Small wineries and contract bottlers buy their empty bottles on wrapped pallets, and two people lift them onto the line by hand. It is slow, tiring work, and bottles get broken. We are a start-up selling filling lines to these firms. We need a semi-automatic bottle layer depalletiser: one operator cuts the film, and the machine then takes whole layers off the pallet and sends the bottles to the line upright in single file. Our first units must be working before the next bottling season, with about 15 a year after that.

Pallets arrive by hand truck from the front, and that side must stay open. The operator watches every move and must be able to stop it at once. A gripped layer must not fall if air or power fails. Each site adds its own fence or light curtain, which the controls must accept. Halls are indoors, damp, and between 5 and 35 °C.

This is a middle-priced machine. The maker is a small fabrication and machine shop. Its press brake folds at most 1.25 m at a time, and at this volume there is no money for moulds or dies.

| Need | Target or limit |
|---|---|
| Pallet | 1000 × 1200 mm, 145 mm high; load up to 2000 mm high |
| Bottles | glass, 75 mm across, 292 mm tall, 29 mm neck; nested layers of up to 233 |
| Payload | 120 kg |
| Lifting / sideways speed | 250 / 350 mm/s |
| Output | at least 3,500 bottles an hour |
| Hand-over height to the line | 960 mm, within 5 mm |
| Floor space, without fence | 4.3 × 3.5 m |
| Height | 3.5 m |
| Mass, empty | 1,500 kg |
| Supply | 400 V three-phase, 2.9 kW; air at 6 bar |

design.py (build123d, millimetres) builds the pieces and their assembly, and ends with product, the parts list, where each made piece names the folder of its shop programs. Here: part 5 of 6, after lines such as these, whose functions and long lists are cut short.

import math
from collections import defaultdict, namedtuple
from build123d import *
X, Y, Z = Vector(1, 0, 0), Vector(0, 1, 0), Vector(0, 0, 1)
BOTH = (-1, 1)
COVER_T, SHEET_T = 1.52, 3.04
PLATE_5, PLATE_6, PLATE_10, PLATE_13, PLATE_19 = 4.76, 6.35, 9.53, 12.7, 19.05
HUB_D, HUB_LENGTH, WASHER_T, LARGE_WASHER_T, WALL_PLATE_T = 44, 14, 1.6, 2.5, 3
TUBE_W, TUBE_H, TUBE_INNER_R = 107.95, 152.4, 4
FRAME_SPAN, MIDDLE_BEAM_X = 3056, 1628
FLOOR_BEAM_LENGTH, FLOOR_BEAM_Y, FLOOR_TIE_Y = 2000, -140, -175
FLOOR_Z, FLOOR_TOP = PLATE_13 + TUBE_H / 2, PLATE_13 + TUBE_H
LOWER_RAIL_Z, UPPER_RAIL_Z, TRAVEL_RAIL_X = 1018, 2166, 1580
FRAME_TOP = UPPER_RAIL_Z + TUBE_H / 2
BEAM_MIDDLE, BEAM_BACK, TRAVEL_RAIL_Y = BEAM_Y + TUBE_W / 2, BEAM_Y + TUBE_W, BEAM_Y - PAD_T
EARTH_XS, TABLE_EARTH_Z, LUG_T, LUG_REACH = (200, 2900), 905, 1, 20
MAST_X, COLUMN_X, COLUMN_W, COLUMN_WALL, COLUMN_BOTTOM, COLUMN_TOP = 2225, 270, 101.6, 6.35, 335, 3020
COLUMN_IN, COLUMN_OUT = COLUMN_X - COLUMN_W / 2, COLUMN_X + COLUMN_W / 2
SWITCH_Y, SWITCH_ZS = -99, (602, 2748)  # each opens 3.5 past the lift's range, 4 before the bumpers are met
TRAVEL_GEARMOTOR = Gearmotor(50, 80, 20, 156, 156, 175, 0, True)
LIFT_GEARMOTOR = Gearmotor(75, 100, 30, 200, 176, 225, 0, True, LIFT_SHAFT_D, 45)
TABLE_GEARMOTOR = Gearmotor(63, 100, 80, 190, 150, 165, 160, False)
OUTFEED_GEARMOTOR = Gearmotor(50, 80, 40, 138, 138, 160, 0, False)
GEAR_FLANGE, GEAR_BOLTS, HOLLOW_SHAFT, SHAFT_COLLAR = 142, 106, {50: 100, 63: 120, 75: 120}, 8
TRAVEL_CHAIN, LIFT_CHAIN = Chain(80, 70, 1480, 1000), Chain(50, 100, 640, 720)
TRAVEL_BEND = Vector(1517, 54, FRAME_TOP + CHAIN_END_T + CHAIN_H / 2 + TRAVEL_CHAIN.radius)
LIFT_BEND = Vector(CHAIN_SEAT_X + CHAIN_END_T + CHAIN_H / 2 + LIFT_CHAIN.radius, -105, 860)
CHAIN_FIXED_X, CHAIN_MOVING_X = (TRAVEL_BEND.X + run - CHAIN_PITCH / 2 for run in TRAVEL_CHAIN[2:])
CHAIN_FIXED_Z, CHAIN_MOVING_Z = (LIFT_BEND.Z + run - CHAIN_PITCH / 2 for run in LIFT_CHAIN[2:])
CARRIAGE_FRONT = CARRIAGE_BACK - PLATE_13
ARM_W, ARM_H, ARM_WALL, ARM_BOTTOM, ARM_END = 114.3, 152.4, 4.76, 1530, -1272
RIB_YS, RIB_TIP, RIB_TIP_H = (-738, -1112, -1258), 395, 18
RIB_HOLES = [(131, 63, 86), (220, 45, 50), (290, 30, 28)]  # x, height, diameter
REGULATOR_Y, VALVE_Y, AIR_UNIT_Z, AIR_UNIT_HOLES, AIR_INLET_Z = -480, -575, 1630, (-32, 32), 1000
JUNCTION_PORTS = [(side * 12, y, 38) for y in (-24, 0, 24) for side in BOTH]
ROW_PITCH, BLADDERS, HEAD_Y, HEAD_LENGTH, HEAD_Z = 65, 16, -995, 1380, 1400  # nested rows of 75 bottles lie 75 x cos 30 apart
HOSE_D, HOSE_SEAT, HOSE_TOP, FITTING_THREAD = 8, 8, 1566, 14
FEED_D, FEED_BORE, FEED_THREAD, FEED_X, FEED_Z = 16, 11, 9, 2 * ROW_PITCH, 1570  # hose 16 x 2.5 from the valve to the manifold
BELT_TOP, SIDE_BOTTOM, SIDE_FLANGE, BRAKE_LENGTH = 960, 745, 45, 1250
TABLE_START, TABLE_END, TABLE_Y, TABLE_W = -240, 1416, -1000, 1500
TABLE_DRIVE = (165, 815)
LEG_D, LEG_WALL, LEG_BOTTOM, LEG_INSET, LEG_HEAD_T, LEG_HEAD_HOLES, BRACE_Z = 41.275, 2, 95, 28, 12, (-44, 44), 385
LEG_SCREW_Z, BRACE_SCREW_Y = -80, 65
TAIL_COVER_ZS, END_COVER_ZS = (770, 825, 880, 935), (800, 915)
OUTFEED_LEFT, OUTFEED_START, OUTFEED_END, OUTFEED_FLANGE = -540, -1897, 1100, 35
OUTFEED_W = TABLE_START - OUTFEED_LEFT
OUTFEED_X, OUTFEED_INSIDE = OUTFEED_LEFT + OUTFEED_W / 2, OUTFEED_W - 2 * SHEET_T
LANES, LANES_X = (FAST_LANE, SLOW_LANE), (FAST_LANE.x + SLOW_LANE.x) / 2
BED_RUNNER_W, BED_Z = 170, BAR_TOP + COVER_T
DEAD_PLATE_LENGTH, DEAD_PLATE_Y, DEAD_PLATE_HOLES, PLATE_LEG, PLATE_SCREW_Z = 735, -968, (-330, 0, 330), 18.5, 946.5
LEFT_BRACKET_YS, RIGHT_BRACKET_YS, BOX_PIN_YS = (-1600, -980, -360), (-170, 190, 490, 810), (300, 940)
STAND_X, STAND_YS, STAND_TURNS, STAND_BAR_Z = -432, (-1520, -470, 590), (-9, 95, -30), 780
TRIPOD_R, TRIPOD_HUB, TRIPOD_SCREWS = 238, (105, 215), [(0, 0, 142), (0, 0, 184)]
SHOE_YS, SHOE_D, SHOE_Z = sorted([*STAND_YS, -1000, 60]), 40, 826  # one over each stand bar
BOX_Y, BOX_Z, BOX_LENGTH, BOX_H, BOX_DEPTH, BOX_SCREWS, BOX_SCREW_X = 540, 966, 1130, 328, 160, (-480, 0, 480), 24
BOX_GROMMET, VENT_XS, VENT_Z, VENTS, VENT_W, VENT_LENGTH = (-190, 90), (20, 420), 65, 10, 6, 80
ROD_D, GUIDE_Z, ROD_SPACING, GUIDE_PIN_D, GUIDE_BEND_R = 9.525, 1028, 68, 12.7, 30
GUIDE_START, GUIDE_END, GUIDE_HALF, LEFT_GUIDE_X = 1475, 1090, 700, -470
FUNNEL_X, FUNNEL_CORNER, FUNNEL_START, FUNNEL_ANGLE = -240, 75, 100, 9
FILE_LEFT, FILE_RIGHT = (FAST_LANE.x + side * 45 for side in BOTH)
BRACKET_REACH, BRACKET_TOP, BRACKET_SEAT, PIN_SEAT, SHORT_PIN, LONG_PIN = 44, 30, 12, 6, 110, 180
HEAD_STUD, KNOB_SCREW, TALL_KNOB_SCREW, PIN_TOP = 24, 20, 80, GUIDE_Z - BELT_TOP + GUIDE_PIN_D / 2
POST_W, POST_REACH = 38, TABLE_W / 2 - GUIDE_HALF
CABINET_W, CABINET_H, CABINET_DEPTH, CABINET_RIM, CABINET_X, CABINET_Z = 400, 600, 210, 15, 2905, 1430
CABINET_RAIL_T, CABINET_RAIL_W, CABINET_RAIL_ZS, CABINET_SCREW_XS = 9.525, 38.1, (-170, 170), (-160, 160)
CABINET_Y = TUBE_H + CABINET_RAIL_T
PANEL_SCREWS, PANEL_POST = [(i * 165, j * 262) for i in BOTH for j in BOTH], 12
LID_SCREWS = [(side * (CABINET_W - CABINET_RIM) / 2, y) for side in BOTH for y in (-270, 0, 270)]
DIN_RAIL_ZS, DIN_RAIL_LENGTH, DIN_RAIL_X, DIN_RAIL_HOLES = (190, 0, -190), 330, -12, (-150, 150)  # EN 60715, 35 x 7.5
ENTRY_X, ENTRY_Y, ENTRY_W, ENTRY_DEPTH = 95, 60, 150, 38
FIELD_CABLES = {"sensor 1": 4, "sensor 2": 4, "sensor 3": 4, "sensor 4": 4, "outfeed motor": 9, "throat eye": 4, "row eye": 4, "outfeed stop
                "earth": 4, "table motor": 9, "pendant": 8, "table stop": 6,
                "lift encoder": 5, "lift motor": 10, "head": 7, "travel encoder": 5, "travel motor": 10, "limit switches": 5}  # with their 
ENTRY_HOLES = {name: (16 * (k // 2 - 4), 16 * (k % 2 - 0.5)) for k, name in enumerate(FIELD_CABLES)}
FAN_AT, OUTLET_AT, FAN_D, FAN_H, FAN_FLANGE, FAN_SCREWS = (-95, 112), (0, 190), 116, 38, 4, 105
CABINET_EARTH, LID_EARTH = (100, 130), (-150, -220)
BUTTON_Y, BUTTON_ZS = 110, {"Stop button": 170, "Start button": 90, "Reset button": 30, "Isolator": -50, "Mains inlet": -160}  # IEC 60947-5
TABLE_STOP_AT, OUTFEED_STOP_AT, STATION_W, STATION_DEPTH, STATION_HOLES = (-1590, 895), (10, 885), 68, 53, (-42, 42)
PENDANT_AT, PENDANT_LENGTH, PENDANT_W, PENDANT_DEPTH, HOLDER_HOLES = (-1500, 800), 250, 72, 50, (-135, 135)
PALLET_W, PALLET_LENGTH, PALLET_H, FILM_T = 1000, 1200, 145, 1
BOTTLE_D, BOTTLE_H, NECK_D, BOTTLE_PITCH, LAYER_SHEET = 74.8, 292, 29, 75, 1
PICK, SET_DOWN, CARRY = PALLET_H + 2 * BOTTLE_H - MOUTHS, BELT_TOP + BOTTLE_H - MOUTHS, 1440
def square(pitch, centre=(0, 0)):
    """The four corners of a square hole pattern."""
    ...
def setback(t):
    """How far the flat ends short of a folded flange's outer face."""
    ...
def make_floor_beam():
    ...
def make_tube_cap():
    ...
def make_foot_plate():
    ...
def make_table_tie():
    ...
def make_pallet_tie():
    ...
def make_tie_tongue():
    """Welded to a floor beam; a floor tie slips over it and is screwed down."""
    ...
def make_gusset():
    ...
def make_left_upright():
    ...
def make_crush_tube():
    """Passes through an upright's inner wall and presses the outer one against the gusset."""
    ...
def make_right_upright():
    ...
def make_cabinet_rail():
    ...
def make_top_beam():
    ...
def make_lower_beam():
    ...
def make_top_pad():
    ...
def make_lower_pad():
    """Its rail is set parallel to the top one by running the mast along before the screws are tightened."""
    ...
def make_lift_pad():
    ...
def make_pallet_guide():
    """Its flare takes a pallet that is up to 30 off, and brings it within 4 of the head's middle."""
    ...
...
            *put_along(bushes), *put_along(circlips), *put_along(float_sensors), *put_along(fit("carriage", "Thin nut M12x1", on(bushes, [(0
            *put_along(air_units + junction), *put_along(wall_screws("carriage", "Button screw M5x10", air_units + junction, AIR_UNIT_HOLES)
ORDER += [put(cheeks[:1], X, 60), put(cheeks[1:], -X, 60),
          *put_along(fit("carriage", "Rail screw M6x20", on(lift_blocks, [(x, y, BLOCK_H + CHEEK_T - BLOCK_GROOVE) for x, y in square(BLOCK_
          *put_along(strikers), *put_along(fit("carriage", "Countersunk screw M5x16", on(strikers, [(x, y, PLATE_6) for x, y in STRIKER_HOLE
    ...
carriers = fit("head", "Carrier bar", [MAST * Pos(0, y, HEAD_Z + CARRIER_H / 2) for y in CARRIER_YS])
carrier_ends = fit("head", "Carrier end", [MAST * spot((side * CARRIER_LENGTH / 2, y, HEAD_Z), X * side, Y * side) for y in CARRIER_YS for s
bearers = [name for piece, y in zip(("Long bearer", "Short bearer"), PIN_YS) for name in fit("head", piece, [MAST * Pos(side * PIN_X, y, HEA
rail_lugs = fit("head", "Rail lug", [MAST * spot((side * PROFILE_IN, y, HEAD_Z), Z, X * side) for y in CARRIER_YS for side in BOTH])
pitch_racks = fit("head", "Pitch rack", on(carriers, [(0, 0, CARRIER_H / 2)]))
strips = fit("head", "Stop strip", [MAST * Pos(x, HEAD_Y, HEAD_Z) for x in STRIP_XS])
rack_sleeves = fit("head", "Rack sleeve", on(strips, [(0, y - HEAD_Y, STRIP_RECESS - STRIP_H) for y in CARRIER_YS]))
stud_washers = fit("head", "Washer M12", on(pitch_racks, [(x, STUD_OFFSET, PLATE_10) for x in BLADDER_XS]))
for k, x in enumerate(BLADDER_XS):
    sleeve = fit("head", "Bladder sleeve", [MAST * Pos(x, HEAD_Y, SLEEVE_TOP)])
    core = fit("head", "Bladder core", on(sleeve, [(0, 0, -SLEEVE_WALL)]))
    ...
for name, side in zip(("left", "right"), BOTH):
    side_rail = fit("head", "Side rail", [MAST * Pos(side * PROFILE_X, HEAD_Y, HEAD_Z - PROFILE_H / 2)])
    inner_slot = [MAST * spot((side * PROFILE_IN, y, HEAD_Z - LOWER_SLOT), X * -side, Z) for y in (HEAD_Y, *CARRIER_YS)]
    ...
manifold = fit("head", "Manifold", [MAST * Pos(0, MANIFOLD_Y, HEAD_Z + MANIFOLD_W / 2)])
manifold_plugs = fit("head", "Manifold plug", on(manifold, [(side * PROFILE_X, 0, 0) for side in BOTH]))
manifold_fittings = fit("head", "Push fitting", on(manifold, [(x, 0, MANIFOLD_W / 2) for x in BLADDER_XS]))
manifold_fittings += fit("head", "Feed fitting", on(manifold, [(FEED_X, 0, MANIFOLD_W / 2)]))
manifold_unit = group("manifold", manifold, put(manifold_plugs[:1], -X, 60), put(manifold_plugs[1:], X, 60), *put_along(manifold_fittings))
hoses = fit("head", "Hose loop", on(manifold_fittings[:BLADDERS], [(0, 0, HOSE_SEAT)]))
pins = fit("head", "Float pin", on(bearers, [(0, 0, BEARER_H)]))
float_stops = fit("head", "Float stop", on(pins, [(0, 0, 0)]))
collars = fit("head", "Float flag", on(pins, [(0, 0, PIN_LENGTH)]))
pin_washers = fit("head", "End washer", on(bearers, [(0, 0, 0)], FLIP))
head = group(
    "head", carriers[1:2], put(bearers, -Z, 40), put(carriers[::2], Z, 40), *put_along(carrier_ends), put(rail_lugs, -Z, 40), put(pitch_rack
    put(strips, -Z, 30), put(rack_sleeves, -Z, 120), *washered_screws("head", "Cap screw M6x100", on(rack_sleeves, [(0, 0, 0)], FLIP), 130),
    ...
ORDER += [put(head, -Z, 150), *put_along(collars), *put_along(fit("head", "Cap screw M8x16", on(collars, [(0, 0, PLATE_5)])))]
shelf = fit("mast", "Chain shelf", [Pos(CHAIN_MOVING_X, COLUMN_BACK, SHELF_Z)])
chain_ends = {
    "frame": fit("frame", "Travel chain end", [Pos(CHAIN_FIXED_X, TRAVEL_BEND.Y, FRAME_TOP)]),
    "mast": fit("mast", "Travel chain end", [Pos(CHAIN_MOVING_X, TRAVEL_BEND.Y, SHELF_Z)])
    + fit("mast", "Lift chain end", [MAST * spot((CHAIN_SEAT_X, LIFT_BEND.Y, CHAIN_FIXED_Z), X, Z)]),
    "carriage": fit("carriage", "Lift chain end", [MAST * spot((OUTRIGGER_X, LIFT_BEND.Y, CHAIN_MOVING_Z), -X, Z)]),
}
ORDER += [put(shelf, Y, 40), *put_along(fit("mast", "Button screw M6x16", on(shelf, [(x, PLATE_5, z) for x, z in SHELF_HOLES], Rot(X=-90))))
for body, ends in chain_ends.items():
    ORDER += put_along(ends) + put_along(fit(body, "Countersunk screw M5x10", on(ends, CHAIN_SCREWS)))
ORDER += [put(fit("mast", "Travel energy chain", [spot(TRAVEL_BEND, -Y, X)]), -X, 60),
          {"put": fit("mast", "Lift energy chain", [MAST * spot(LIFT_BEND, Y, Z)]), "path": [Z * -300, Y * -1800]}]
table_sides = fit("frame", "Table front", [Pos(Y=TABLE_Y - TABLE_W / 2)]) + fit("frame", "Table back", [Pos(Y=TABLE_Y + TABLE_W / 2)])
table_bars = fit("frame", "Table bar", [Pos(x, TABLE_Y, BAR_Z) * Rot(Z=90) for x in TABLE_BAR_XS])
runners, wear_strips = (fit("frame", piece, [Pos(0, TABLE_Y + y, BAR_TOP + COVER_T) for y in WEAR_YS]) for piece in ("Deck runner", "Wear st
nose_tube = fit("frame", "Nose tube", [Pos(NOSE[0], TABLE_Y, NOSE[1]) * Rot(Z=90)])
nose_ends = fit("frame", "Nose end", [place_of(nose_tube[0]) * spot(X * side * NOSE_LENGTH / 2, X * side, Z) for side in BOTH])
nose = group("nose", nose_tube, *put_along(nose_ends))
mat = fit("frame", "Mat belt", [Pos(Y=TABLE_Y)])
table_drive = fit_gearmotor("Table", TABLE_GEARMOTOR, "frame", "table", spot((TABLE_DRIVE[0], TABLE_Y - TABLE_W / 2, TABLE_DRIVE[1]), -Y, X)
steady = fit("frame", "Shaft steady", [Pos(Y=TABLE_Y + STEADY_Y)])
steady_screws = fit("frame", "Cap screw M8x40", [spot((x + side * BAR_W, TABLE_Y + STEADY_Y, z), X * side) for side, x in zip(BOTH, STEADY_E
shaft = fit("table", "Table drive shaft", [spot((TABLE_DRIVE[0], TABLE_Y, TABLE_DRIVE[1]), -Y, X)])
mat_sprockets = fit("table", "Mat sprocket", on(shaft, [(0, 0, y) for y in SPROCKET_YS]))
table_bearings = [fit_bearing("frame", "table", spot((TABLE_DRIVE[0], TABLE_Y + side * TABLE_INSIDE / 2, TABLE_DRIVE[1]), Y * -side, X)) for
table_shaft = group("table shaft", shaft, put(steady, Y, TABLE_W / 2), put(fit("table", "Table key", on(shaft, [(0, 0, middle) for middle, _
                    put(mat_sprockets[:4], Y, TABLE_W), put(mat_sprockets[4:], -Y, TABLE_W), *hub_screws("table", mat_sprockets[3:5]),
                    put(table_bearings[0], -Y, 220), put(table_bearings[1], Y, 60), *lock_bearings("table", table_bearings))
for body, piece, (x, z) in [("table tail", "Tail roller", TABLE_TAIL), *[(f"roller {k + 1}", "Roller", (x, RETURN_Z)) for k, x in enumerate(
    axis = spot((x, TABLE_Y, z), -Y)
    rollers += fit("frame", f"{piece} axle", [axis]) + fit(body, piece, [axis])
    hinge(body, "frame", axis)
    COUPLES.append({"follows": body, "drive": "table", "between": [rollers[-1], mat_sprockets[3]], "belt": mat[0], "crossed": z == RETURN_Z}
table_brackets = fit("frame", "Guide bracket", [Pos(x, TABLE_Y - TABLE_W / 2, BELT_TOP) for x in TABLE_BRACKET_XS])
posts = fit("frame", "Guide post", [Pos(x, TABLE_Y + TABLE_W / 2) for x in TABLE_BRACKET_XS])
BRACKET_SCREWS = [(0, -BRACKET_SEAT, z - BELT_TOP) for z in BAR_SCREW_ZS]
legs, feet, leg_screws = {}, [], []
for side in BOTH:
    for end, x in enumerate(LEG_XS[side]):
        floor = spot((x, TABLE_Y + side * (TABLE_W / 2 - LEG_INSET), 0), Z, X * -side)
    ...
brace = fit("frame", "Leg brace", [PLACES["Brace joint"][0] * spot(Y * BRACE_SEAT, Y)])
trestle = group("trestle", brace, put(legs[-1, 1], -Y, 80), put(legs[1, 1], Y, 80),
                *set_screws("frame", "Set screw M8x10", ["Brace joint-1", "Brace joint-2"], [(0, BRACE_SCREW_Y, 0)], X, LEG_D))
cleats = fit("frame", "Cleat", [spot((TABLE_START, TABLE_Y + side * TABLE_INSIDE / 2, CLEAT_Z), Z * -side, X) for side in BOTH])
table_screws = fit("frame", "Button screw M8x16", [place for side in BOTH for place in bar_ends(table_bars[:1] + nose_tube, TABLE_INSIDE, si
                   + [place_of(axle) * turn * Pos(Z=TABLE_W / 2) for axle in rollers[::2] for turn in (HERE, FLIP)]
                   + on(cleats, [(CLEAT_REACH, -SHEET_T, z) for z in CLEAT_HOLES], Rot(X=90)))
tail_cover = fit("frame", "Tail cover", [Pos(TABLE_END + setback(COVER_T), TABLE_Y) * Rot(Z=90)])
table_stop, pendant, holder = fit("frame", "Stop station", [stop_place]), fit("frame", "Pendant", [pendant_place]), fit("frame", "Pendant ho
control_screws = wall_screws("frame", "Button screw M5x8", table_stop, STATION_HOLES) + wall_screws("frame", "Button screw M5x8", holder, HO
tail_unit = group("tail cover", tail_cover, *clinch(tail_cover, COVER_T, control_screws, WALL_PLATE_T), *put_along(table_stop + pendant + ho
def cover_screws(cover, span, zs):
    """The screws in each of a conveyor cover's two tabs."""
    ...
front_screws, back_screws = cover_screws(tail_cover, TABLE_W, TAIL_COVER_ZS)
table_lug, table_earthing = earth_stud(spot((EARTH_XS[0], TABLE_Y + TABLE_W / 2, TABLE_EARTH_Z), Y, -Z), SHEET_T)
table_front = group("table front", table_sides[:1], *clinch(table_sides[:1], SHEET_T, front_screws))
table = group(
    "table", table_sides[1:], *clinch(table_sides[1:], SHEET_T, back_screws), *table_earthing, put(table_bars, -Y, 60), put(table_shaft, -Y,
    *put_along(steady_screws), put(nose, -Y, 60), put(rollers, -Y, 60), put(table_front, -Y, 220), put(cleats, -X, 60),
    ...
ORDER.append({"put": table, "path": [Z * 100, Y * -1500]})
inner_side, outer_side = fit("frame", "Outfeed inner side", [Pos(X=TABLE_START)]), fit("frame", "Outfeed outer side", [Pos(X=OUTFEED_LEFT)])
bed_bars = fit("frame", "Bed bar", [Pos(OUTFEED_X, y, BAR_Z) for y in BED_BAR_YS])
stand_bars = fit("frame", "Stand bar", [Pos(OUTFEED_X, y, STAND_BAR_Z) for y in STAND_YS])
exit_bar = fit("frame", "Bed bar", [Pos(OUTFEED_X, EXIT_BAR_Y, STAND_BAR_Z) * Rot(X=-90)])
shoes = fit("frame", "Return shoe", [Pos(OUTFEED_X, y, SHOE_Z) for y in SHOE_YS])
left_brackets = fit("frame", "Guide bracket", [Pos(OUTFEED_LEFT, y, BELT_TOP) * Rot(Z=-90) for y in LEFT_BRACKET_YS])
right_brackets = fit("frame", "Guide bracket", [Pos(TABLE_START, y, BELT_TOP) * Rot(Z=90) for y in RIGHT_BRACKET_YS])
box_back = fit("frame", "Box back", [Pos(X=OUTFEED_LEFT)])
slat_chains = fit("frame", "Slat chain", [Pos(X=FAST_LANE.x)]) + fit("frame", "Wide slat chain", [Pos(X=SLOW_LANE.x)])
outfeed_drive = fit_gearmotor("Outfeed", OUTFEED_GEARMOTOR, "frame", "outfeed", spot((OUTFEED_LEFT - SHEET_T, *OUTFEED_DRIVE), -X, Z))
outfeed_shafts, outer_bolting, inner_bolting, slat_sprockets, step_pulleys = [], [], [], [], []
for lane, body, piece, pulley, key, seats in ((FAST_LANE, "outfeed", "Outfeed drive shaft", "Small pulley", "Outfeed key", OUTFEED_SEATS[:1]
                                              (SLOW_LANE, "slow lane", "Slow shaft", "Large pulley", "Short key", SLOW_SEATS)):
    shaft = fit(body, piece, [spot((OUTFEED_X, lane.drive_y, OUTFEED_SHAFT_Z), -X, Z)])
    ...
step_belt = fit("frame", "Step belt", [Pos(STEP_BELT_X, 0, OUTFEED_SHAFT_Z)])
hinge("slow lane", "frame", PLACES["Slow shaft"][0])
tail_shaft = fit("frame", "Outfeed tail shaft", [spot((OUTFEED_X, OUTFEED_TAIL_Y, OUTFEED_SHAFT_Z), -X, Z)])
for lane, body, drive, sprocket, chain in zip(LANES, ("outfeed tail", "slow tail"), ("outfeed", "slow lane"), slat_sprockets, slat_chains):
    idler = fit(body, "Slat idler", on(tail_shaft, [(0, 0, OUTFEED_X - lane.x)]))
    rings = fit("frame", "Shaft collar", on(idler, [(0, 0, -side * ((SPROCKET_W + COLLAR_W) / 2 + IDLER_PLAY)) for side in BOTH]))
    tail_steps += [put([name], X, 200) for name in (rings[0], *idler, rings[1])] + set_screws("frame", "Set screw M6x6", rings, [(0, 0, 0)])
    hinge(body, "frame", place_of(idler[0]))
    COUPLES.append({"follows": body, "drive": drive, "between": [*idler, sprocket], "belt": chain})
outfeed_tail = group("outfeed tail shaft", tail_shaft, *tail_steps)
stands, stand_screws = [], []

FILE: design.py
for y, turn in zip(STAND_YS, STAND_TURNS):
    tube = fit("frame", "Stand tube", [Pos(STAND_X, y, STAND_BOTTOM)])
    tripod = fit("frame", "Tripod", [Pos(STAND_X, y) * Rot(Z=turn)])
    support = fit("frame", "Support head", [Pos(STAND_X, y, STAND_TOP)])
    toes = on(tripod, [Vector(TRIPOD_R, 0).rotate(Axis.Z, 120 * k) for k in range(3)])
    pads, stems = fit("frame", "Tripod foot", toes), fit("frame", "Tripod foot stem", toes)
    stands += group(f"stand {len(stands) + 1}", tripod, put(tube, Z, 130), put(support, Z, 110), put(pads + stems, -Z, 60),
                    *set_screws("frame", "Cap screw M8x20", tripod, TRIPOD_SCREWS, -X, LEG_D),
                    *set_screws("frame", "Cap screw M8x16", support, [(0, 0, LEG_SCREW_Z)], -Y, LEG_D))
    stand_screws += fit("frame", "Cap screw M8x25", on(support, [(x, 0, -LEG_HEAD_T) for x in LEG_HEAD_HOLES], FLIP))
    feet += pads
outfeed_screws = fit("frame", "Button screw M8x16", bar_ends(bed_bars[:3] + stand_bars + exit_bar, OUTFEED_INSIDE, 1, SHEET_T)
                     + bar_ends(bed_bars[3:4] + stand_bars + exit_bar, OUTFEED_INSIDE, -1, SHEET_T) + bar_ends(bed_bars[4:], OUTFEED_INSIDE, -1, 2 * SHEET_T)
                     + on(shoes, [(OUTFEED_W / 2, 0, 0)], Rot(Y=90)) + on(shoes[:3], [(-OUTFEED_W / 2, 0, 0)], Rot(Y=-90))
                     + on(shoes[3:], [(-OUTFEED_W / 2 - SHEET_T, 0, 0)], Rot(Y=-90))
                     + [place_of(tail_shaft[0]) * turn * Pos(Z=OUTFEED_W / 2) for turn in (HERE, FLIP)])
dead_plates, exit_plate = fit("frame", "Dead plate", [Pos(Y=y) for y in DEAD_PLATE_YS]), fit("frame", "Exit plate", [HERE])
plate_screws = fit("frame", "Button screw M5x8", [spot((INNER_FACE - COVER_T, y, PLATE_SCREW_Z), -X) for y in PLATE_SCREW_YS])
outfeed_stop = fit("frame", "Stop station", [spot((TABLE_START, *OUTFEED_STOP_AT), X, Y)])
stop_screws = wall_screws("frame", "Button screw M5x10", outfeed_stop, STATION_HOLES)
end_cover = fit("frame", "End cover", [Pos(OUTFEED_X, OUTFEED_START - setback(COVER_T))])
outer_screws, inner_screws = cover_screws(end_cover, OUTFEED_W, END_COVER_ZS)
gear_screws = fit("frame", "Cap screw M10x20", on(outfeed_drive.gearbox, [(x, y, -2 * SHEET_T) for x, y in square(GEAR_BOLTS)], FLIP))
box_screws = fit("frame", "Button screw M5x8", [spot((OUTFEED_LEFT - BOX_SCREW_X, BOX_Y + y, BOX_Z + side * BOX_H / 2), Z * side) for y in BOX_SCREWS for side in BOTH])
outfeed = group(
    "outfeed", inner_side, *clinch(inner_side, SHEET_T, inner_screws + plate_screws), *clinch(inner_side, SHEET_T, stop_screws, WALL_PLATE_T),
    *put_along(outfeed_stop), *put_along(stop_screws), put(outfeed_shafts, -X, 50), {"put": step_belt, "in_place": "threaded"}, *inner_bolting,
    put(bed_bars + stand_bars + exit_bar + shoes, -X, 50), put(outfeed_tail, -X, 50), put(dead_plates + exit_plate, Z, 220), *put_along(plate_screws),
    put(group("outer side", outer_side, *clinch(outer_side, SHEET_T, outer_screws)), -X, 190),
    put(group("box back", box_back, *clinch(box_back, SHEET_T, box_screws)), -X, 150),
    *put_along(outfeed_screws), put(left_brackets, -X, 30), put(right_brackets, X, 30),
    *put_along(fit("frame", "Cap screw M8x30", on(left_brackets + right_brackets, BRACKET_SCREWS, Rot(X=90))), 90),
    *outer_bolting, *washered_screws("frame", "Button screw M6x16", [spot((LANES_X, OUTFEED_END + COVER_T, STAND_BAR_Z), Y)]),
    put(fit("outfeed", "Long key", on(outfeed_drive.wheel, [(0, 0, OUTFEED_GEARMOTOR.reach)])), Z, 20), put(outfeed_drive.parts, -X, 150),
    *[put_along([screw], 55, [Z * (SHOE_Z - place_of(screw).position.Z), Y * -30, Z * -200])[0] for screw in gear_screws],
    *collar_screw("outfeed", outfeed_drive, OUTFEED_GEARMOTOR), put(stands, -Z, 30), *put_along(stand_screws, 130))
bed_runner, bed = (fit("frame", piece, [Pos(Z=BED_Z)]) for piece in ("Bed runner", "Chain bed"))
ORDER += [put(outfeed, -X, 150), *put_along(fit("frame", "Button screw M8x16", on(inner_side, [(-SHEET_T, y, z) for y, z in CLEAT_SCREWS], Rot(Y=-90))), 20, [Y * 60, Z * 300]),
          put(bed_runner, Z, 80), put(bed, Z, 80), *sliding_screws(bed, BED_SCREWS),
          {"put": slat_chains, "in_place": "threaded"}, put(end_cover, -Y, 140), *put_along(outer_screws + inner_screws)]


# Side guides
KNOBS = {"Guide head": ("Star knob", KNOB_SCREW), "Tall guide head": ("Tall star knob", TALL_KNOB_SCREW)}

def fit_guide(name, rod, stations, other_clamps):
    """Two rods with their clamps, pins and heads. A station is a bracket, its head, its pin, the head's swivel and the reach to the rods."""
    rods = fit("frame", rod, [Pos(Z=GUIDE_Z + side * ROD_SPACING / 2) for side in BOTH])
    heads, knobs, guide_pins, clipped, box_pins = [], [], [], [], []
    for bracket, head_piece, pin_piece, swivel, reach in stations:
        head, (knob, screw) = fit("frame", head_piece, on([bracket], [(0, -BRACKET_REACH, 0)], Rot(Z=swivel))), KNOBS[head_piece]
        clamp, pin = (fit("frame", piece, on(head, [(0, reach, GUIDE_Z - BELT_TOP)])) for piece in ("Rod clamp", pin_piece))
        knobs += fit("frame", knob, on(head, [(0, 0, PIN_TOP + screw)]))
        heads, guide_pins, clipped = heads + head, guide_pins + pin, clipped + clamp
    for place, pin_piece in other_clamps:
        clipped += fit("frame", "Rod clamp", [place])
        box_pins += fit("frame", pin_piece, [place]) if pin_piece else []
    join("snap", clipped * 2, rods)
    inward = {copy: Plane(place_of(copy)).y_dir for copy in guide_pins + clipped + box_pins}
    pin_screws, box_pin_screws = (fit("frame", "Button screw M6x16", on(names, [(0, 0, 0)], Rot(X=-90))) for names in (guide_pins, box_pins))
    guide = group(name, rods, *[put([copy], -inward[copy], 60) for copy in clipped + box_pins], *put_along(box_pin_screws))
    return [*put_along(heads), *[put([pin], -inward[pin], station[-1] + 20) for pin, station in zip(guide_pins, stations)],
            {**put(guide, Z, 170), "aside": {pin: inward[pin] * -16 for pin in guide_pins}}, *put_along(pin_screws, 25), *put_along(knobs, 100)]


table_reach, funnel = TABLE_W / 2 - GUIDE_HALF + BRACKET_REACH, X.rotate(Axis.Z, FUNNEL_ANGLE)
funnel_reaches = [Vector(TABLE_START + BRACKET_REACH - FUNNEL_X, y - FUNNEL_START).dot(funnel) for y in RIGHT_BRACKET_YS[1:-1]]
outer_guide = fit_guide("outer guide", "Outer guide rod",
                        [(bracket, "Guide head", "Short pin", 0, table_reach) for bracket in table_brackets]
                        + [(bracket, "Guide head", "Long pin", 0, LEFT_GUIDE_X - OUTFEED_LEFT + BRACKET_REACH) for bracket in left_brackets],
                        [(Pos(FILE_LEFT, y, GUIDE_Z) * Rot(Z=-90), "Box pin") for y in BOX_PIN_YS])
inner_guide = fit_guide("inner guide", "Inner guide rod",
                        [(right_brackets[0], "Tall guide head", "Short pin", 0, TABLE_START + BRACKET_REACH - FUNNEL_X)]
                        + [(bracket, "Tall guide head", "Short pin" if reach < 90 else "Long pin", FUNNEL_ANGLE, reach)
                           for bracket, reach in zip(right_brackets[1:], funnel_reaches)]
                        + [(right_brackets[-1], "Tall guide head", "Long pin", 0, TABLE_START + BRACKET_REACH - FILE_RIGHT)],
                        [(place, "Post pin") for place in on(posts, [(0, -POST_REACH, GUIDE_Z)], Rot(Z=180))]
                        + [(Pos((Vector(INNER_GUIDE[1]) + Vector(INNER_GUIDE[2])) / 2 + Z * GUIDE_Z) * Rot(Z=135), None)])
# One eye sees a row leave the table, and one looks across the throat; their cut-offs are set to 260 and 110
eye_pins = [f"Long pin-{number}" for number in (len(left_brackets), len(PLACES["Long pin"]))]
row_eye, throat_eye = photo_eyes = fit("frame", "Photo eye", on(eye_pins, [(0, -50, 0)]))
join("snap", photo_eyes, eye_pins)
drive_box = fit("frame", "Drive box", [spot((OUTFEED_LEFT - BOX_DEPTH, BOX_Y, BOX_Z), X, Y)])
grommet = fit("frame", "Grommet", on(drive_box, [(BOX_GROMMET[0], -BOX_H / 2, BOX_GROMMET[1])], Rot(X=90)))
join("press", grommet, drive_box)  # its lip springs out behind the sheet
ORDER += [*outer_guide, *inner_guide, put(photo_eyes, Z, 40), *put_along(fit("frame", "Button screw M6x16", on(posts, [(0, PLATE_6, GUIDE_Z)], Rot(X=-90))), 20),
          *put_along(fit("frame", "Button screw M6x16", on(box_back, [(-SHEET_T, y, GUIDE_Z) for y in BOX_PIN_YS], Rot(Y=-90))), 20),
          put(drive_box, -X, 180), *put_along(box_screws), *put_along(grommet)]

# Control cabinet and air inlet
cabinet = fit("frame", "Cabinet", [spot((CABINET_X, CABINET_Y, CABINET_Z), Y, X)])
panel = fit("frame", "Mounting panel", on(cabinet, [(0, 0, COVER_T + PANEL_POST)]))
din_rails = fit("frame", "DIN rail", on(panel, [(DIN_RAIL_X, -z, PLATE_6) for z in DIN_RAIL_ZS]))
modules = []
for name, module in MODULES.items():
    devices = fit("frame", name, on([din_rails[module.rail]], [(x - DIN_RAIL_X, 0, 0) for x in module.xs]))
    join("snap", devices, [din_rails[module.rail]])
    modules += devices
buttons = [fit("frame", name, on(cabinet, [(CABINET_W / 2, -z, BUTTON_Y)], Rot(Y=90)))[0] for name, z in BUTTON_ZS.items()]
entry = fit("frame", "Cable entry", on(cabinet, [(ENTRY_X, CABINET_H / 2, ENTRY_Y)], Rot(X=-90)))
join("press", entry, cabinet)  # its lip springs out behind the sheet
fan = fit("frame", "Cabinet fan", on(cabinet, [(FAN_AT[0], CABINET_H / 2 - COVER_T, FAN_AT[1])], Rot(X=90)))
lid = fit("frame", "Cabinet lid", on(cabinet, [(0, 0, LID_Y)], FLIP))
gasket = fit("frame", "Lid gasket", on(lid, [(0, 0, COVER_T)]))
filters = fit("frame", "Air filter", on(fan, [(0, 0, -COVER_T)], FLIP) + on(lid, [OUTLET_AT], FLIP))
FILTER_SCREWS = [(x, y, WALL_PLATE_T) for x, y in square(FAN_SCREWS)]
air_inlet = fit("frame", "Air inlet", [spot((FRAME_SPAN, TUBE_H, AIR_INLET_Z), Y, -X)])
cabinet_lug, cabinet_earthing = earth_stud(place_of(cabinet[0]) * spot((COVER_T - CABINET_W / 2, *CABINET_EARTH), X, Z), COVER_T)
lid_lug, lid_earthing = earth_stud(place_of(lid[0]) * Pos(*LID_EARTH, COVER_T), COVER_T)
housing = group("cabinet", cabinet, *cabinet_earthing)
lid_unit = group("lid", lid + gasket, *lid_earthing, *put_along(filters[1:]), *put_along(fit("frame", "Cap screw M4x12", on(filters[1:], FILTER_SCREWS))),
                 *put_along(fit("frame", "Lock nut M4", on(lid, [(x, y, COVER_T) for x, y in square(FAN_SCREWS, OUTLET_AT)]))))
ORDER += [put(housing, Y, 45), *put_along(fit("frame", "Button screw M8x10", on(cabinet_rails, [(x, 0, CABINET_RAIL_T + COVER_T) for x in CABINET_SCREW_XS])), 230),
          *put_along(panel, 230), *put_along(fit("frame", "Button screw M6x16", on(panel, [(x, y, PLATE_6) for x, y in PANEL_SCREWS])), 230),
          {"put": fan, "path": [Z * 30, Y * 200]}, *put_along(filters[:1]), *put_along(fit("frame", "Cap screw M4x16", on(filters[:1], FILTER_SCREWS))),
          *put_along(fit("frame", "Lock nut M4", on(fan, [(x, y, FAN_FLANGE) for x, y in square(FAN_SCREWS)])), 45, [Y * 200]),
          *put_along(din_rails, 230), *put_along(fit("frame", "Button screw M5x6", on(din_rails, [(x, 0, 1) for x in DIN_RAIL_HOLES])), 230),
          *put_along(modules, 230), *put_along(buttons), *put_along(fit("frame", "Ring nut", on(buttons, [(0, 0, -COVER_T)], FLIP))), *put_along(entry),
          put(lid_unit, Y, 60), *put_along(fit("frame", "Cap screw M5x16", on(lid, LID_SCREWS, FLIP))),
          *put_along(air_inlet), *put_along(wall_screws("frame", "Button screw M5x10", air_inlet, AIR_UNIT_HOLES))]

# The pallet, with its last two layers
pallet, film = (fit("frame", piece, [Pos(MAST_X, HEAD_Y)]) for piece in ("Pallet", "Film"))
layers = fit("frame", "Bottle layer", on(pallet, [(0, 0, PALLET_H)])) + fit("top layer", "Bottle layer", on(pallet, [(0, 0, PALLET_H + BOTTLE_H)]))
join("rests", layers[:1], pallet)
JOINTS.append({"name": "layer", "type": "slide", "on": "mast", "moves": "top layer", "at": place_of(layers[1]).position, "axis": Z, "range": [0, -PICK], "loose": True})
ORDER += [put(group("pallet load", pallet + film, put(layers[:1], Z, 500), put(layers[1:], Z, 200)), -Y, 1400)]


# ---------------------------------------------------------------- cables and hoses

def via(body, *points, radius=None):
    return [(body, Vector(point), radius) for point in points]


def at(name, *points):
    """Points on a copy, where it stands."""
    return [place.position for place in on([name], points)]


def lay(d, corners, finish="black rubber"):
    """A cable from corner to corner; each is rounded to its own radius, or to three and a half diameters."""
    ways = [(b[1] - a[1]).normalized() for a, b in zip(corners, corners[1:])]
    through = [[corners[0][0], corners[0][1], ways[0]]]
    for (body, corner, radius), before, after in zip(corners[1:], ways, ways[1:]):
        reach = max(2, (radius or 3.5 * d) * math.tan(math.radians(before.get_angle(after)) / 2))
        through += [[body, point, way] for point, way in ((corner - before * reach, before), (corner + after * reach, after))
                    if (point - through[-1][1]).dot(way) > 1]
    CABLES.append({"d": d, "finish": finish, "through": through + [[corners[-1][0], corners[-1][1], ways[-1]]]})


def terminal(name, up, x=0):
    """Corners from a terminal on top of (1) or under (-1) a device in the cabinet to the wiring plane in front of it."""
    edge = -up * MODULES[name.rpartition("-")[0]].height / 2
    return via("frame", *at(name, (x, edge + up * 9, MODULES[name.rpartition("-")[0]].depth - 16), (x, edge + up * 9, 172)))


def out_of_cabinet(name, cable):
    """Corners from a device through that cable's hole in the cabinet's floor."""
    x, y = ENTRY_HOLES[cable]
    inside, outside = at(entry[0], (x, y, -60), (x, y, 50))
    start = terminal(name, -1, x / 4)
    return start + via("frame", (inside.X, start[-1][1].Y, inside.Z), inside, outside)

def over_the_beam(corners, lane):
    """Corners on up the right upright's outer face and through the travel energy chain; lane 0 is at the back."""
    start, x, y, radius = corners[-1][1], FRAME_SPAN + TUBE_W / 2 + 6, TRAVEL_BEND.Y + 10 * (3 - lane), TRAVEL_CHAIN.radius
    low, high, leave = TRAVEL_BEND.Z - radius, TRAVEL_BEND.Z + radius, CHAIN_MOVING_X + 120 - 10 * lane
    return (corners + via("frame", (x + 24, start.Y, start.Z), (x + 24, y, start.Z + 60), (x, y, start.Z + 220), (x, y, FRAME_TOP - 200), (x + 16, y, low))
            + via("mast", (TRAVEL_BEND.X - radius, y, low), (TRAVEL_BEND.X - radius, y, high), radius=radius)
            + via("mast", (leave, y, high), (leave, -45, high)))


def down_the_column(y, z):
    return via("mast", (MAST_X + COLUMN_OUT + 8, y, FRAME_TOP + 60), (MAST_X + COLUMN_OUT + 8, y, z))


def to_the_arm(corners, lane, y, x):
    """Corners on through the lift energy chain, along the carriage and onto the arm's back."""
    left, right, bottom = MAST_X + LIFT_BEND.X - LIFT_CHAIN.radius, MAST_X + LIFT_BEND.X + LIFT_CHAIN.radius, LIFT_BEND.Z - LIFT_CHAIN.radius
    top, front = ARM_BOTTOM + ARM_H + 7, CARRIAGE_FRONT - 30 + y - LIFT_BEND.Y
    return (over_the_beam(corners, lane) + down_the_column(y, CHAIN_FIXED_Z + 150) + via("mast", (left, y, CHAIN_FIXED_Z + 50))
            + via("mast", (left, y, bottom), (right, y, bottom), radius=LIFT_CHAIN.radius)
            + via("carriage", (right, y, CHAIN_MOVING_Z + 70), (right, front, CHAIN_MOVING_Z + 70), (MAST_X + 260, front, CHAIN_MOVING_Z + 90),
                  (MAST_X + 110, front, 1790), (MAST_X + x, front, 1790), (MAST_X + x, front - 80, 1790), (MAST_X + x, front - 190, top)))


def motor_terminal(drive, unit):
    """A point before the gland of the motor's terminal box, and the gland."""
    x, z = unit.motor_d / 2 + 30, motor_start(unit) + 125
    return at(drive.motor[0], (x, 0, z + 60), (x, 0, z))


def encoder_plug(drive, unit):
    """Through a slot of the fan cowl to the encoder."""
    x, z = unit.motor_d / 2 - 22, fan_start(unit)
    return at(drive.motor[0], (x, 0, z + 110), (x, 0, z + 36), (29, 0, z + 36))


# Supplies
#   400 V 3-phase, 8 A of 16 A: mains inlet, isolator, breaker, then both inverters, both motor starters and the power supply.
#   24 V DC, 2 A of 5 A: power supply to PLC, safety relay and fan, and by fused terminals to sensors, encoders and the grip valve.
#   Earth: mains inlet to the earth terminals, and from there to cabinet, lid, frame and each motor; a strap joins frame and table.
#   Air, 6 bar: air inlet, both energy chains, filter regulator (0.5 to 1 bar), grip valve with its check valve, manifold, bladders.
#   The grip valve takes its pilot air at 6 bar, from before the regulator.
# Loads, with their drivers and cables
#   Lift motor 1.5 kW, 3.5 A, and its brake: lift inverter 5.5 A and its brake output, 4 G 1.5 + 2 x 0.75, travel chain, lane 1.
#   Travel motor 0.55 kW, 1.6 A, and its brake: travel inverter 2.3 A and its brake output, 4 G 1.5 + 2 x 0.75, travel chain, lane 5.
#   Lift and travel encoders: the PLC's counters, 8 x 0.14 screened, travel chain, lanes 0 and 4.
#   Grip valve, pressure switch and four float sensors: junction box, two PLC outputs and five inputs, 12 x 0.25, both chains, lane 2.
#   Table and outfeed motors 0.37 kW, 1.1 A each: a motor starter each, 4 G 1.5, along the floor ties and the lower beam.
#   Start button and the pendant's eight buttons: PLC inputs; the pendant by 18 x 0.25 along the floor ties.
# Safety circuit: two channels each into the safety relay, which takes the torque off both inverters and so sets the brakes
#   Four emergency stops, on cabinet, table, outfeed and pendant, by 4 x 0.5; they drop both starters too.
#   The pendant's enabling switch: travel and lift have torque only while it is held in its middle position.
#   Both limit switches, each on its own inputs, 6 x 0.25, travel chain, lane 6; and two pairs of terminals for the plant's fence or light curtain.
#   The relay arms again only when the reset button is pressed and let go. It reports to the PLC, which then waits for a new start.
#   It reads the pendant's up and down buttons too, and bridges an open limit switch only while the button for the way off it is held.
# Control
#   After power-up the lift creeps onto its upper limit switch and off it, then the mast to an overtravel sensor; there the encoders take their datums.
#   Beyond 50 to each side of a station the mast travels only while the head, and a gripped layer, are above the table's guides.
#   The lift stops when any float sensor loses its flag, and the bladders are filled only if all four have.
#   The grip valve stays as it was last switched; with its check valve it keeps the grip if air or power fail, and never fills by itself.
#   The table stops when the row eye sees a bottle, and runs on when that eye has been clear for a second, so rows leave one at a time.
#   It also waits while the file backs up and covers the throat eye for over two seconds, and while the head is down over the table.
# Cables and hoses are tied to the steelwork and to both ends of each energy chain; the ties aren't drawn
for name, cable, lane, y, end in (("PLC-1", "lift encoder", 0, -153, encoder_plug), ("Lift inverter-1", "lift motor", 1, -142, motor_terminal)):
    last = end(lift_drive, LIFT_GEARMOTOR)
    lay(FIELD_CABLES[cable], over_the_beam(out_of_cabinet(name, cable), lane) + down_the_column(y, 510 + 12 * lane)
        + via("mast", (MAST_X + COLUMN_OUT + 8, -10, 510 + 12 * lane), (MAST_X + 110, last[0].Y, last[0].Z), *last))
for name, cable, lane, y, end in (("PLC-1", "travel encoder", 4, -87, encoder_plug), ("Travel inverter-1", "travel motor", 5, -77, motor_terminal)):
    lay(FIELD_CABLES[cable], over_the_beam(out_of_cabinet(name, cable), lane) + down_the_column(y, 1720)
        + via("mast", (MAST_X + COLUMN_OUT + 8, 0, 1690), *end(travel_drive, TRAVEL_GEARMOTOR)))
lower_switch, upper_switch = (at(name, (0, -42, 12))[0] for name in switches)
behind = Y * 24
lay(FIELD_CABLES["limit switches"], over_the_beam(out_of_cabinet("Safety relay-1", "limit switches"), 6)
    + via("mast", (CHAIN_MOVING_X + 60, -45, 2305), (upper_switch.X, -45, 2305), (upper_switch.X, SWITCH_Y + behind.Y, 2380),
          upper_switch + behind, upper_switch + behind * 2 + Z * 45, upper_switch + Z * 45, upper_switch), "grey plastic")
lay(5, via("mast", upper_switch, upper_switch + Z * 45, upper_switch + behind * 2 + Z * 45, upper_switch + behind,
           lower_switch + behind, lower_switch + behind * 2 - Z * 45, lower_switch - Z * 45, lower_switch), "grey plastic")

regulator, valve = air_units
arm_top, window_x = ARM_BOTTOM + ARM_H + 7, MAST_X + RIB_HOLES[0][0]
coil, socket = at(valve, (-11, 40, 18))[0], at(junction[0], (0, 40, 15))[0]
ports = at(junction[0], *JUNCTION_PORTS)
lay(FIELD_CABLES["head"], to_the_arm(out_of_cabinet("PLC-1", "head"), 2, -114, 0) + via("carriage", (MAST_X, socket.Y + 60, arm_top), socket + Z * 40, socket), "blue plastic")
lay(5, via("carriage", ports[4], ports[4] + X * 20, ports[4] + X * 20 + Z * 50, coil + Z * 34, coil), "blue plastic")
for k, sensor in enumerate(float_sensors):
    tail, port, x = at(sensor, (0, 0, -68))[0], ports[(1, 3, 0, 2)[k]], window_x + 6 * (k - 2)
    lay(4, via("carriage", tail, tail - Z * 20, (x, tail.Y, tail.Z - 20), (x, tail.Y, ports[0].Z), (x, port.Y - 30, ports[0].Z), (x, port.Y, port.Z), port))
lay(10, to_the_arm(via("frame", *at(air_inlet[0], (22, -8, 26), (62, -8, 26), (62, 80, 26))), 3, -99, -30)
    + via("carriage", *at(regulator, (-70, 62, 26), (-70, -8, 26), (-22, -8, 26))), "white plastic")
for d, y, z in ((FEED_D, -8, 22), (4, -22, 8)):  # working air and pilot air
    lay(d, via("carriage", *at(regulator, (22, y, z)), *at(valve, (-24, y, z))), "white plastic")
feed = at(manifold_fittings[-1], (0, 0, HOSE_SEAT))[0]
feed_top = ARM_BOTTOM + ARM_H + FEED_D / 2 + 1
lay(FEED_D, via("carriage", *at(valve, (24, -8, 22), (55, -8, 22), (135, feed_top - AIR_UNIT_Z, 22)), (MAST_X - 25, VALVE_Y - 240, feed_top),
                (MAST_X + 25, RIB_YS[1] + 120, feed_top), (feed.X, RIB_YS[1] - 20, feed_top), (feed.X, RIB_YS[2] - 40, FEED_Z))
    + via("head", (feed.X, feed.Y, FEED_Z), feed), "white plastic")

beam_back, under = BEAM_BACK + 8, SIDE_BOTTOM - 8


def behind_the_beam(name, cable, z):
    corners = out_of_cabinet(name, cable)[:-1]
    drop = corners[-1][1]
    return corners + via("frame", (drop.X, drop.Y, z), (FRAME_SPAN - 240, beam_back, z))


for k, sensor in enumerate(sensors):
    tail, z, cable = at(sensor, (0, 0, -68))[0], LOWER_RAIL_Z - 10 * k, f"sensor {k + 1}"
    lay(FIELD_CABLES[cable], behind_the_beam("Terminal block-1", cable, z) + via("frame", (tail.X, beam_back, z), (tail.X, beam_back, tail.Z), tail))
for name, cable, rise, last in (
        ("Motor starter-2", "outfeed motor", 12, [*at(grommet[0], (0, 0, BOX_Z - BOX_H / 2 - under), (0, 0, -230)), *motor_terminal(outfeed_drive, OUTFEED_GEARMOTOR)]),
        ("Terminal block-1", "throat eye", 22, [(TABLE_START + 8, 350, under), (TABLE_START + 8, 720, under), (TABLE_START + 8, 720, GUIDE_Z + 30),
                                                *at(throat_eye, (0, -50, 30), (0, -16, 30))]),
        ("Terminal block-1", "row eye", 30, at(row_eye, (-60, 33, under - GUIDE_Z), (-60, 33, -52), (-40, -34, -52), (-20, -34, 30), (0, -34, 30), (0, -16, 30))),
        ("Safety relay-1", "outfeed stop", 38, at(outfeed_stop[0], *[(y, under - OUTFEED_STOP_AT[1], 24) for y in (340, 0)], (0, -STATION_W / 2, 24)))):
    z = LOWER_RAIL_Z + rise
    lay(FIELD_CABLES[cable], behind_the_beam(name, cable, z) + via("frame", (200, beam_back, z), (70, TUBE_H + 20, z), (0, TUBE_H + 20, under + 100), (-20, 350, under), *last))
tie_top = FLOOR_TOP + 6
before, gland = at(table_drive.motor[0], *[(TABLE_GEARMOTOR.motor_d / 2 + 30, -y, motor_start(TABLE_GEARMOTOR) + 80) for y in (90, 43)])
for name, cable, aside, last in (
        ("Motor starter-1", "table motor", 10, [(before.X, before.Y, under), before, gland]),
        ("Terminal block-1", "pendant", 0, at(pendant[0], (PENDANT_LENGTH / 2 + 40, under - 10 - PENDANT_AT[1], 28), (PENDANT_LENGTH / 2 + 40, 0, 28), (PENDANT_LENGTH / 2, 0, 28))),
        ("Safety relay-1", "table stop", -10, at(table_stop[0], (-70, under - TABLE_STOP_AT[1], 24), (-70, 0, 24), (-STATION_W / 2, 0, 24)))):
    x, y, riser_x = FRAME_SPAN - 46 - aside, FLOOR_TIE_Y + aside, TABLE_DRIVE[0] + 205 - aside
    lay(FIELD_CABLES[cable], out_of_cabinet(name, cable)
        + via("frame", (x, TUBE_H + 12, AIR_INLET_Z - 200), (x, TUBE_H + 12, tie_top), (x - 70, TUBE_H + 12, tie_top), (x - 90, y, tie_top),
              (riser_x, y, tie_top), (riser_x, -290, tie_top), (riser_x, -290, under), *last))

stop, start, reset, isolator, inlet = (via("frame", *at(name, (0, 0, -36), (0, 0, -60), (-80, 0, -60))) for name in buttons)
fan_lead = via("frame", *at(fan[0], (0, 0, FAN_H), (0, 0, FAN_H + 18), (0, 78, FAN_H + 18)))
lay(6, inlet[:2] + isolator[1::-1])
for d, source, loads in (
        (6, isolator, ["Breaker-1"]), (3, inlet, ["Terminal block-1"]), (3, start, ["PLC-1", "Power supply-1"]),
        (3, stop, ["Safety relay-1", "Power supply-1"]), (3, reset, ["Safety relay-1", "Power supply-1"]),
        (3, fan_lead, ["Power supply-1", "Terminal block-1"]),
        (5, terminal("Breaker-1", -1), ["Power supply-1", "Lift inverter-1", "Travel inverter-1", "Motor starter-1", "Motor starter-2"]),
        (3, terminal("Power supply-1", -1), ["PLC-1", "Safety relay-1", "Terminal block-1"]),
        (3, terminal("Safety relay-1", -1), ["Lift inverter-1", "Travel inverter-1", "Motor starter-1", "Motor starter-2", "PLC-1", "Terminal block-1"]),
        (3, terminal("PLC-1", -1, 30), ["Lift inverter-1", "Travel inverter-1", "Motor starter-1", "Motor starter-2", "Terminal block-1"]),
        (4, terminal("Lift inverter-1", -1, 30), ["Braking resistor-1"])):
    for load in loads:
        lay(d, source + terminal(load, 1, 3 * (d - 4))[::-1], "grey plastic")


def to_lug(lug):
    return via("frame", *at(lug, (LUG_REACH + 38, 0, 22), (LUG_REACH + 20, 0, 3), (LUG_REACH, 0, 3)))


for corners in (terminal("Terminal block-1", 1, -70) + to_lug(cabinet_lug[0]), terminal("Terminal block-1", -1, -70) + to_lug(lid_lug[0]),
                out_of_cabinet("Terminal block-1", "earth") + via("frame", (EARTH_XS[1], TUBE_H + 30, LOWER_RAIL_Z - 100)) + to_lug(beam_lugs[1]),
                to_lug(beam_lugs[0])[::-1] + to_lug(table_lug[0])):
    lay(4, corners, "#8fb339 plastic")

def copies(piece, shape):
    return [place * shape for place in PLACES[piece]]


if __name__ == "__main__":
    assembly = Compound(children=[
        *copies("Floor beam", make_floor_beam()),  # Floor beam
        *copies("Floor cap", make_tube_cap()),  # Floor cap
        *copies("Tube cap", make_tube_cap()),  # Tube cap
        *copies("Foot plate", make_foot_plate()),  # Foot plate
        *copies("Table tie", make_table_tie()),  # Table tie
        *copies("Pallet tie", make_pallet_tie()),  # Pallet tie
        *copies("Tie tongue", make_tie_tongue()),  # Tie tongue
        *copies("Gusset", make_gusset()),  # Gusset
        *copies("Pallet guide", make_pallet_guide()),  # Pallet guide
        *copies("Short stay", make_short_stay()),  # Short stay
        *copies("Long stay", make_long_stay()),  # Long stay
        *copies("Pallet stop", make_pallet_stop()),  # Pallet stop
        *copies("Left upright", make_left_upright()),  # Left upright
        *copies("Crush tube", make_crush_tube()),  # Crush tube
        *copies("Right upright", make_right_upright()),  # Right upright
        *copies("Top beam", make_top_beam()),  # Top beam
        *copies("Lower beam", make_lower_beam()),  # Lower beam
        *copies("Top pad", make_top_pad()),  # Top pad
        *copies("Lower pad", make_lower_pad()),  # Lower pad
        *copies("Cabinet rail", make_cabinet_rail()),  # Cabinet rail
        *copies("Buffer bracket", make_buffer_bracket()),  # Buffer bracket
        *copies("Travel stop", make_travel_stop()),  # Travel stop
        *copies("Lift stop", make_lift_stop()),  # Lift stop
        *copies("Sensor bracket", make_sensor_bracket()),  # Sensor bracket
        *copies("Left column", make_left_column()),  # Left column
        *copies("Right column", make_right_column()),  # Right column
        *copies("Mast tie", make_mast_tie()),  # Mast tie
        *copies("Saddle", make_saddle()),  # Saddle
        *copies("Lift pad", make_lift_pad()),  # Lift pad
        *copies("Chain spacer", make_chain_spacer()),  # Chain spacer
        *copies("Bearing cheek", make_bearing_cheek()),  # Bearing cheek
        *copies("Torque plate", make_torque_plate()),  # Torque plate
        *copies("Travel plate", make_travel_plate()),  # Travel plate
        *copies("Idler cheek", make_idler_cheek()),  # Idler cheek
        *copies("Column cap", make_column_cap()),  # Column cap
        *copies("Idler", make_idler()),  # Idler
        *copies("Idler axle", make_idler_axle()),  # Idler axle
        *copies("Lift shaft", make_lift_shaft()),  # Lift shaft
        *copies("Pinion shaft", make_pinion_shaft()),  # Pinion shaft
        *copies("End washer", make_end_washer()),  # End washer
        *copies("Chain shelf", make_chain_shelf()),  # Chain shelf
        *copies("Carriage plate", make_carriage_plate()),  # Carriage plate
        *copies("Carriage cheek", make_carriage_cheek()),  # Carriage cheek
        *copies("Striker", make_striker()),  # Striker
        *copies("Outrigger", make_outrigger()),  # Outrigger
        *copies("Switch cam", make_switch_cam()),  # Switch cam
        *copies("Root plate", make_root_plate()),  # Root plate
        *copies("Arm beam", make_arm_beam()),  # Arm beam
        *copies("Arm cap", make_arm_cap()),  # Arm cap
        *copies("Root web", make_root_web()),  # Root web
        *copies("Arm rib", make_arm_rib()),  # Arm rib
        *copies("Hanger plate", make_hanger_plate()),  # Hanger plate
        *copies("Float bush", make_float_bush()),  # Float bush
        *copies("Float pin", make_float_pin()),  # Float pin
        *copies("Float stop", make_float_stop()),  # Float stop
        *copies("Float flag", make_float_flag()),  # Float flag
        *copies("Carrier bar", make_carrier_bar()),  # Carrier bar
        *copies("Carrier end", make_carrier_end()),  # Carrier end
        *copies("Long bearer", make_long_bearer()),  # Long bearer
        *copies("Short bearer", make_short_bearer()),  # Short bearer
        *copies("Pitch rack", make_pitch_rack()),  # Pitch rack
        *copies("Rack sleeve", make_rack_sleeve()),  # Rack sleeve
        *copies("Rail lug", make_rail_lug()),  # Rail lug
        *copies("Side rail", make_side_rail()),  # Side rail
        *copies("Stop strip", make_stop_strip()),  # Stop strip
        *copies("Backing strip", make_backing_strip()),  # Backing strip
        *copies("Bladder sleeve", make_bladder_sleeve()),  # Bladder sleeve
        *copies("Bladder core", make_bladder_core()),  # Bladder core
        *copies("Bladder plug", make_bladder_plug()),  # Bladder plug
        *copies("Bladder cap", make_bladder_cap()),  # Bladder cap
        *copies("Clamp strip", make_clamp_strip()),  # Clamp strip
        *copies("Hanger stud", make_hanger_stud()),  # Hanger stud
        *copies("Manifold", make_manifold()),  # Manifold
        *copies("Manifold plug", make_manifold_plug()),  # Manifold plug
        *copies("Table front", make_table_front()),  # Table front
        *copies("Table back", make_table_back()),  # Table back
        *copies("Table bar", make_table_bar()),  # Table bar
        *copies("Shaft steady", make_shaft_steady()),  # Shaft steady
        *copies("Wear strip", make_wear_strip()),  # Wear strip
        *copies("Deck runner", make_deck_runner()),  # Deck runner
        *copies("Slide bush", make_slide_bush()),  # Slide bush
        *copies("Table drive shaft", make_table_drive_shaft()),  # Table drive shaft
        *copies("Nose tube", make_nose_tube()),  # Nose tube
        *copies("Nose end", make_nose_end()),  # Nose end
        *copies("Tail cover", make_tail_cover()),  # Tail cover
        *copies("Cleat", make_cleat()),  # Cleat
        *copies("Table leg", make_table_leg()),  # Table leg
        *copies("Leg brace", make_leg_brace()),  # Leg brace
        *copies("Stand tube", make_stand_tube()),  # Stand tube
        *copies("Outfeed outer side", make_outfeed_outer_side()),  # Outfeed outer side
        *copies("Outfeed inner side", make_outfeed_inner_side()),  # Outfeed inner side
        *copies("Bed bar", make_bed_bar()),  # Bed bar
        *copies("Stand bar", make_stand_bar()),  # Stand bar
        *copies("Bed runner", make_bed_runner()),  # Bed runner
        *copies("Chain bed", make_chain_bed()),  # Chain bed
        *copies("Dead plate", make_dead_plate()),  # Dead plate
        *copies("Exit plate", make_exit_plate()),  # Exit plate
        *copies("Return shoe", make_return_shoe()),  # Return shoe
        *copies("Outfeed drive shaft", make_outfeed_drive_shaft()),  # Outfeed drive shaft
        *copies("Slow shaft", make_slow_shaft()),  # Slow shaft
        *copies("Outfeed tail shaft", make_outfeed_tail_shaft()),  # Outfeed tail shaft
        *copies("End cover", make_end_cover()),  # End cover
        *copies("Box back", make_box_back()),  # Box back
        *copies("Drive box", make_drive_box()),  # Drive box
        *copies("Outer guide rod", make_outer_guide_rod()),  # Outer guide rod
        *copies("Inner guide rod", make_inner_guide_rod()),  # Inner guide rod
        *copies("Short pin", make_short_pin()),  # Short pin
        *copies("Long pin", make_long_pin()),  # Long pin
        *copies("Box pin", make_box_pin()),  # Box pin
        *copies("Post pin", make_post_pin()),  # Post pin
        *copies("Guide post", make_guide_post()),  # Guide post
        *copies("Cabinet", make_cabinet()),  # Cabinet
        *copies("Cabinet lid", make_cabinet_lid()),  # Cabinet lid
        *copies("Lid gasket", make_lid_gasket()),  # Lid gasket
        *copies("Mounting panel", make_mounting_panel()),  # Mounting panel
        *copies("Travel gearbox", make_gearbox(TRAVEL_GEARMOTOR)),  # Travel gearbox
        *copies("Travel worm wheel", make_worm_wheel(TRAVEL_GEARMOTOR)),  # Travel worm wheel
        *copies("Travel lip seal", make_lip_seal(TRAVEL_GEARMOTOR)),  # Travel lip seal
        *copies("Travel motor", make_motor(TRAVEL_GEARMOTOR)),  # Travel motor
        *copies("Travel rotor", make_rotor(TRAVEL_GEARMOTOR)),  # Travel rotor
        *copies("Travel fan cowl", make_fan_cowl(TRAVEL_GEARMOTOR)),  # Travel fan cowl
        *copies("Travel brake", make_brake(TRAVEL_GEARMOTOR)),  # Travel brake
        *copies("Travel encoder", make_encoder(TRAVEL_GEARMOTOR)),  # Travel encoder
        *copies("Lift gearbox", make_gearbox(LIFT_GEARMOTOR)),  # Lift gearbox
        *copies("Lift worm wheel", make_worm_wheel(LIFT_GEARMOTOR)),  # Lift worm wheel
        *copies("Lift lip seal", make_lip_seal(LIFT_GEARMOTOR)),  # Lift lip seal
        *copies("Lift motor", make_motor(LIFT_GEARMOTOR)),  # Lift motor
        *copies("Lift rotor", make_rotor(LIFT_GEARMOTOR)),  # Lift rotor
        *copies("Lift fan cowl", make_fan_cowl(LIFT_GEARMOTOR)),  # Lift fan cowl
        *copies("Lift brake", make_brake(LIFT_GEARMOTOR)),  # Lift brake
        *copies("Lift encoder", make_encoder(LIFT_GEARMOTOR)),  # Lift encoder
        *copies("Table gearbox", make_gearbox(TABLE_GEARMOTOR)),  # Table gearbox
        *copies("Table worm wheel", make_worm_wheel(TABLE_GEARMOTOR)),  # Table worm wheel
        *copies("Table lip seal", make_lip_seal(TABLE_GEARMOTOR)),  # Table lip seal
        *copies("Table motor", make_motor(TABLE_GEARMOTOR)),  # Table motor
        *copies("Table rotor", make_rotor(TABLE_GEARMOTOR)),  # Table rotor
        *copies("Table fan cowl", make_fan_cowl(TABLE_GEARMOTOR)),  # Table fan cowl
        *copies("Outfeed gearbox", make_gearbox(OUTFEED_GEARMOTOR)),  # Outfeed gearbox
        *copies("Outfeed worm wheel", make_worm_wheel(OUTFEED_GEARMOTOR)),  # Outfeed worm wheel
        *copies("Outfeed lip seal", make_lip_seal(OUTFEED_GEARMOTOR)),  # Outfeed lip seal
        *copies("Outfeed motor", make_motor(OUTFEED_GEARMOTOR)),  # Outfeed motor
        *copies("Outfeed rotor", make_rotor(OUTFEED_GEARMOTOR)),  # Outfeed rotor
        *copies("Outfeed fan cowl", make_fan_cowl(OUTFEED_GEARMOTOR)),  # Outfeed fan cowl
        *copies("Variator", make_variator()),  # Variator
        *copies("Variator handwheel", make_handwheel()),  # Variator handwheel
        *copies("Guide rail", make_guide_rail()),  # Guide rail
        *copies("Guide block", make_guide_block()),  # Guide block
        *copies("Rack", make_rack()),  # Rack
        *copies("Pinion", make_pinion()),  # Pinion
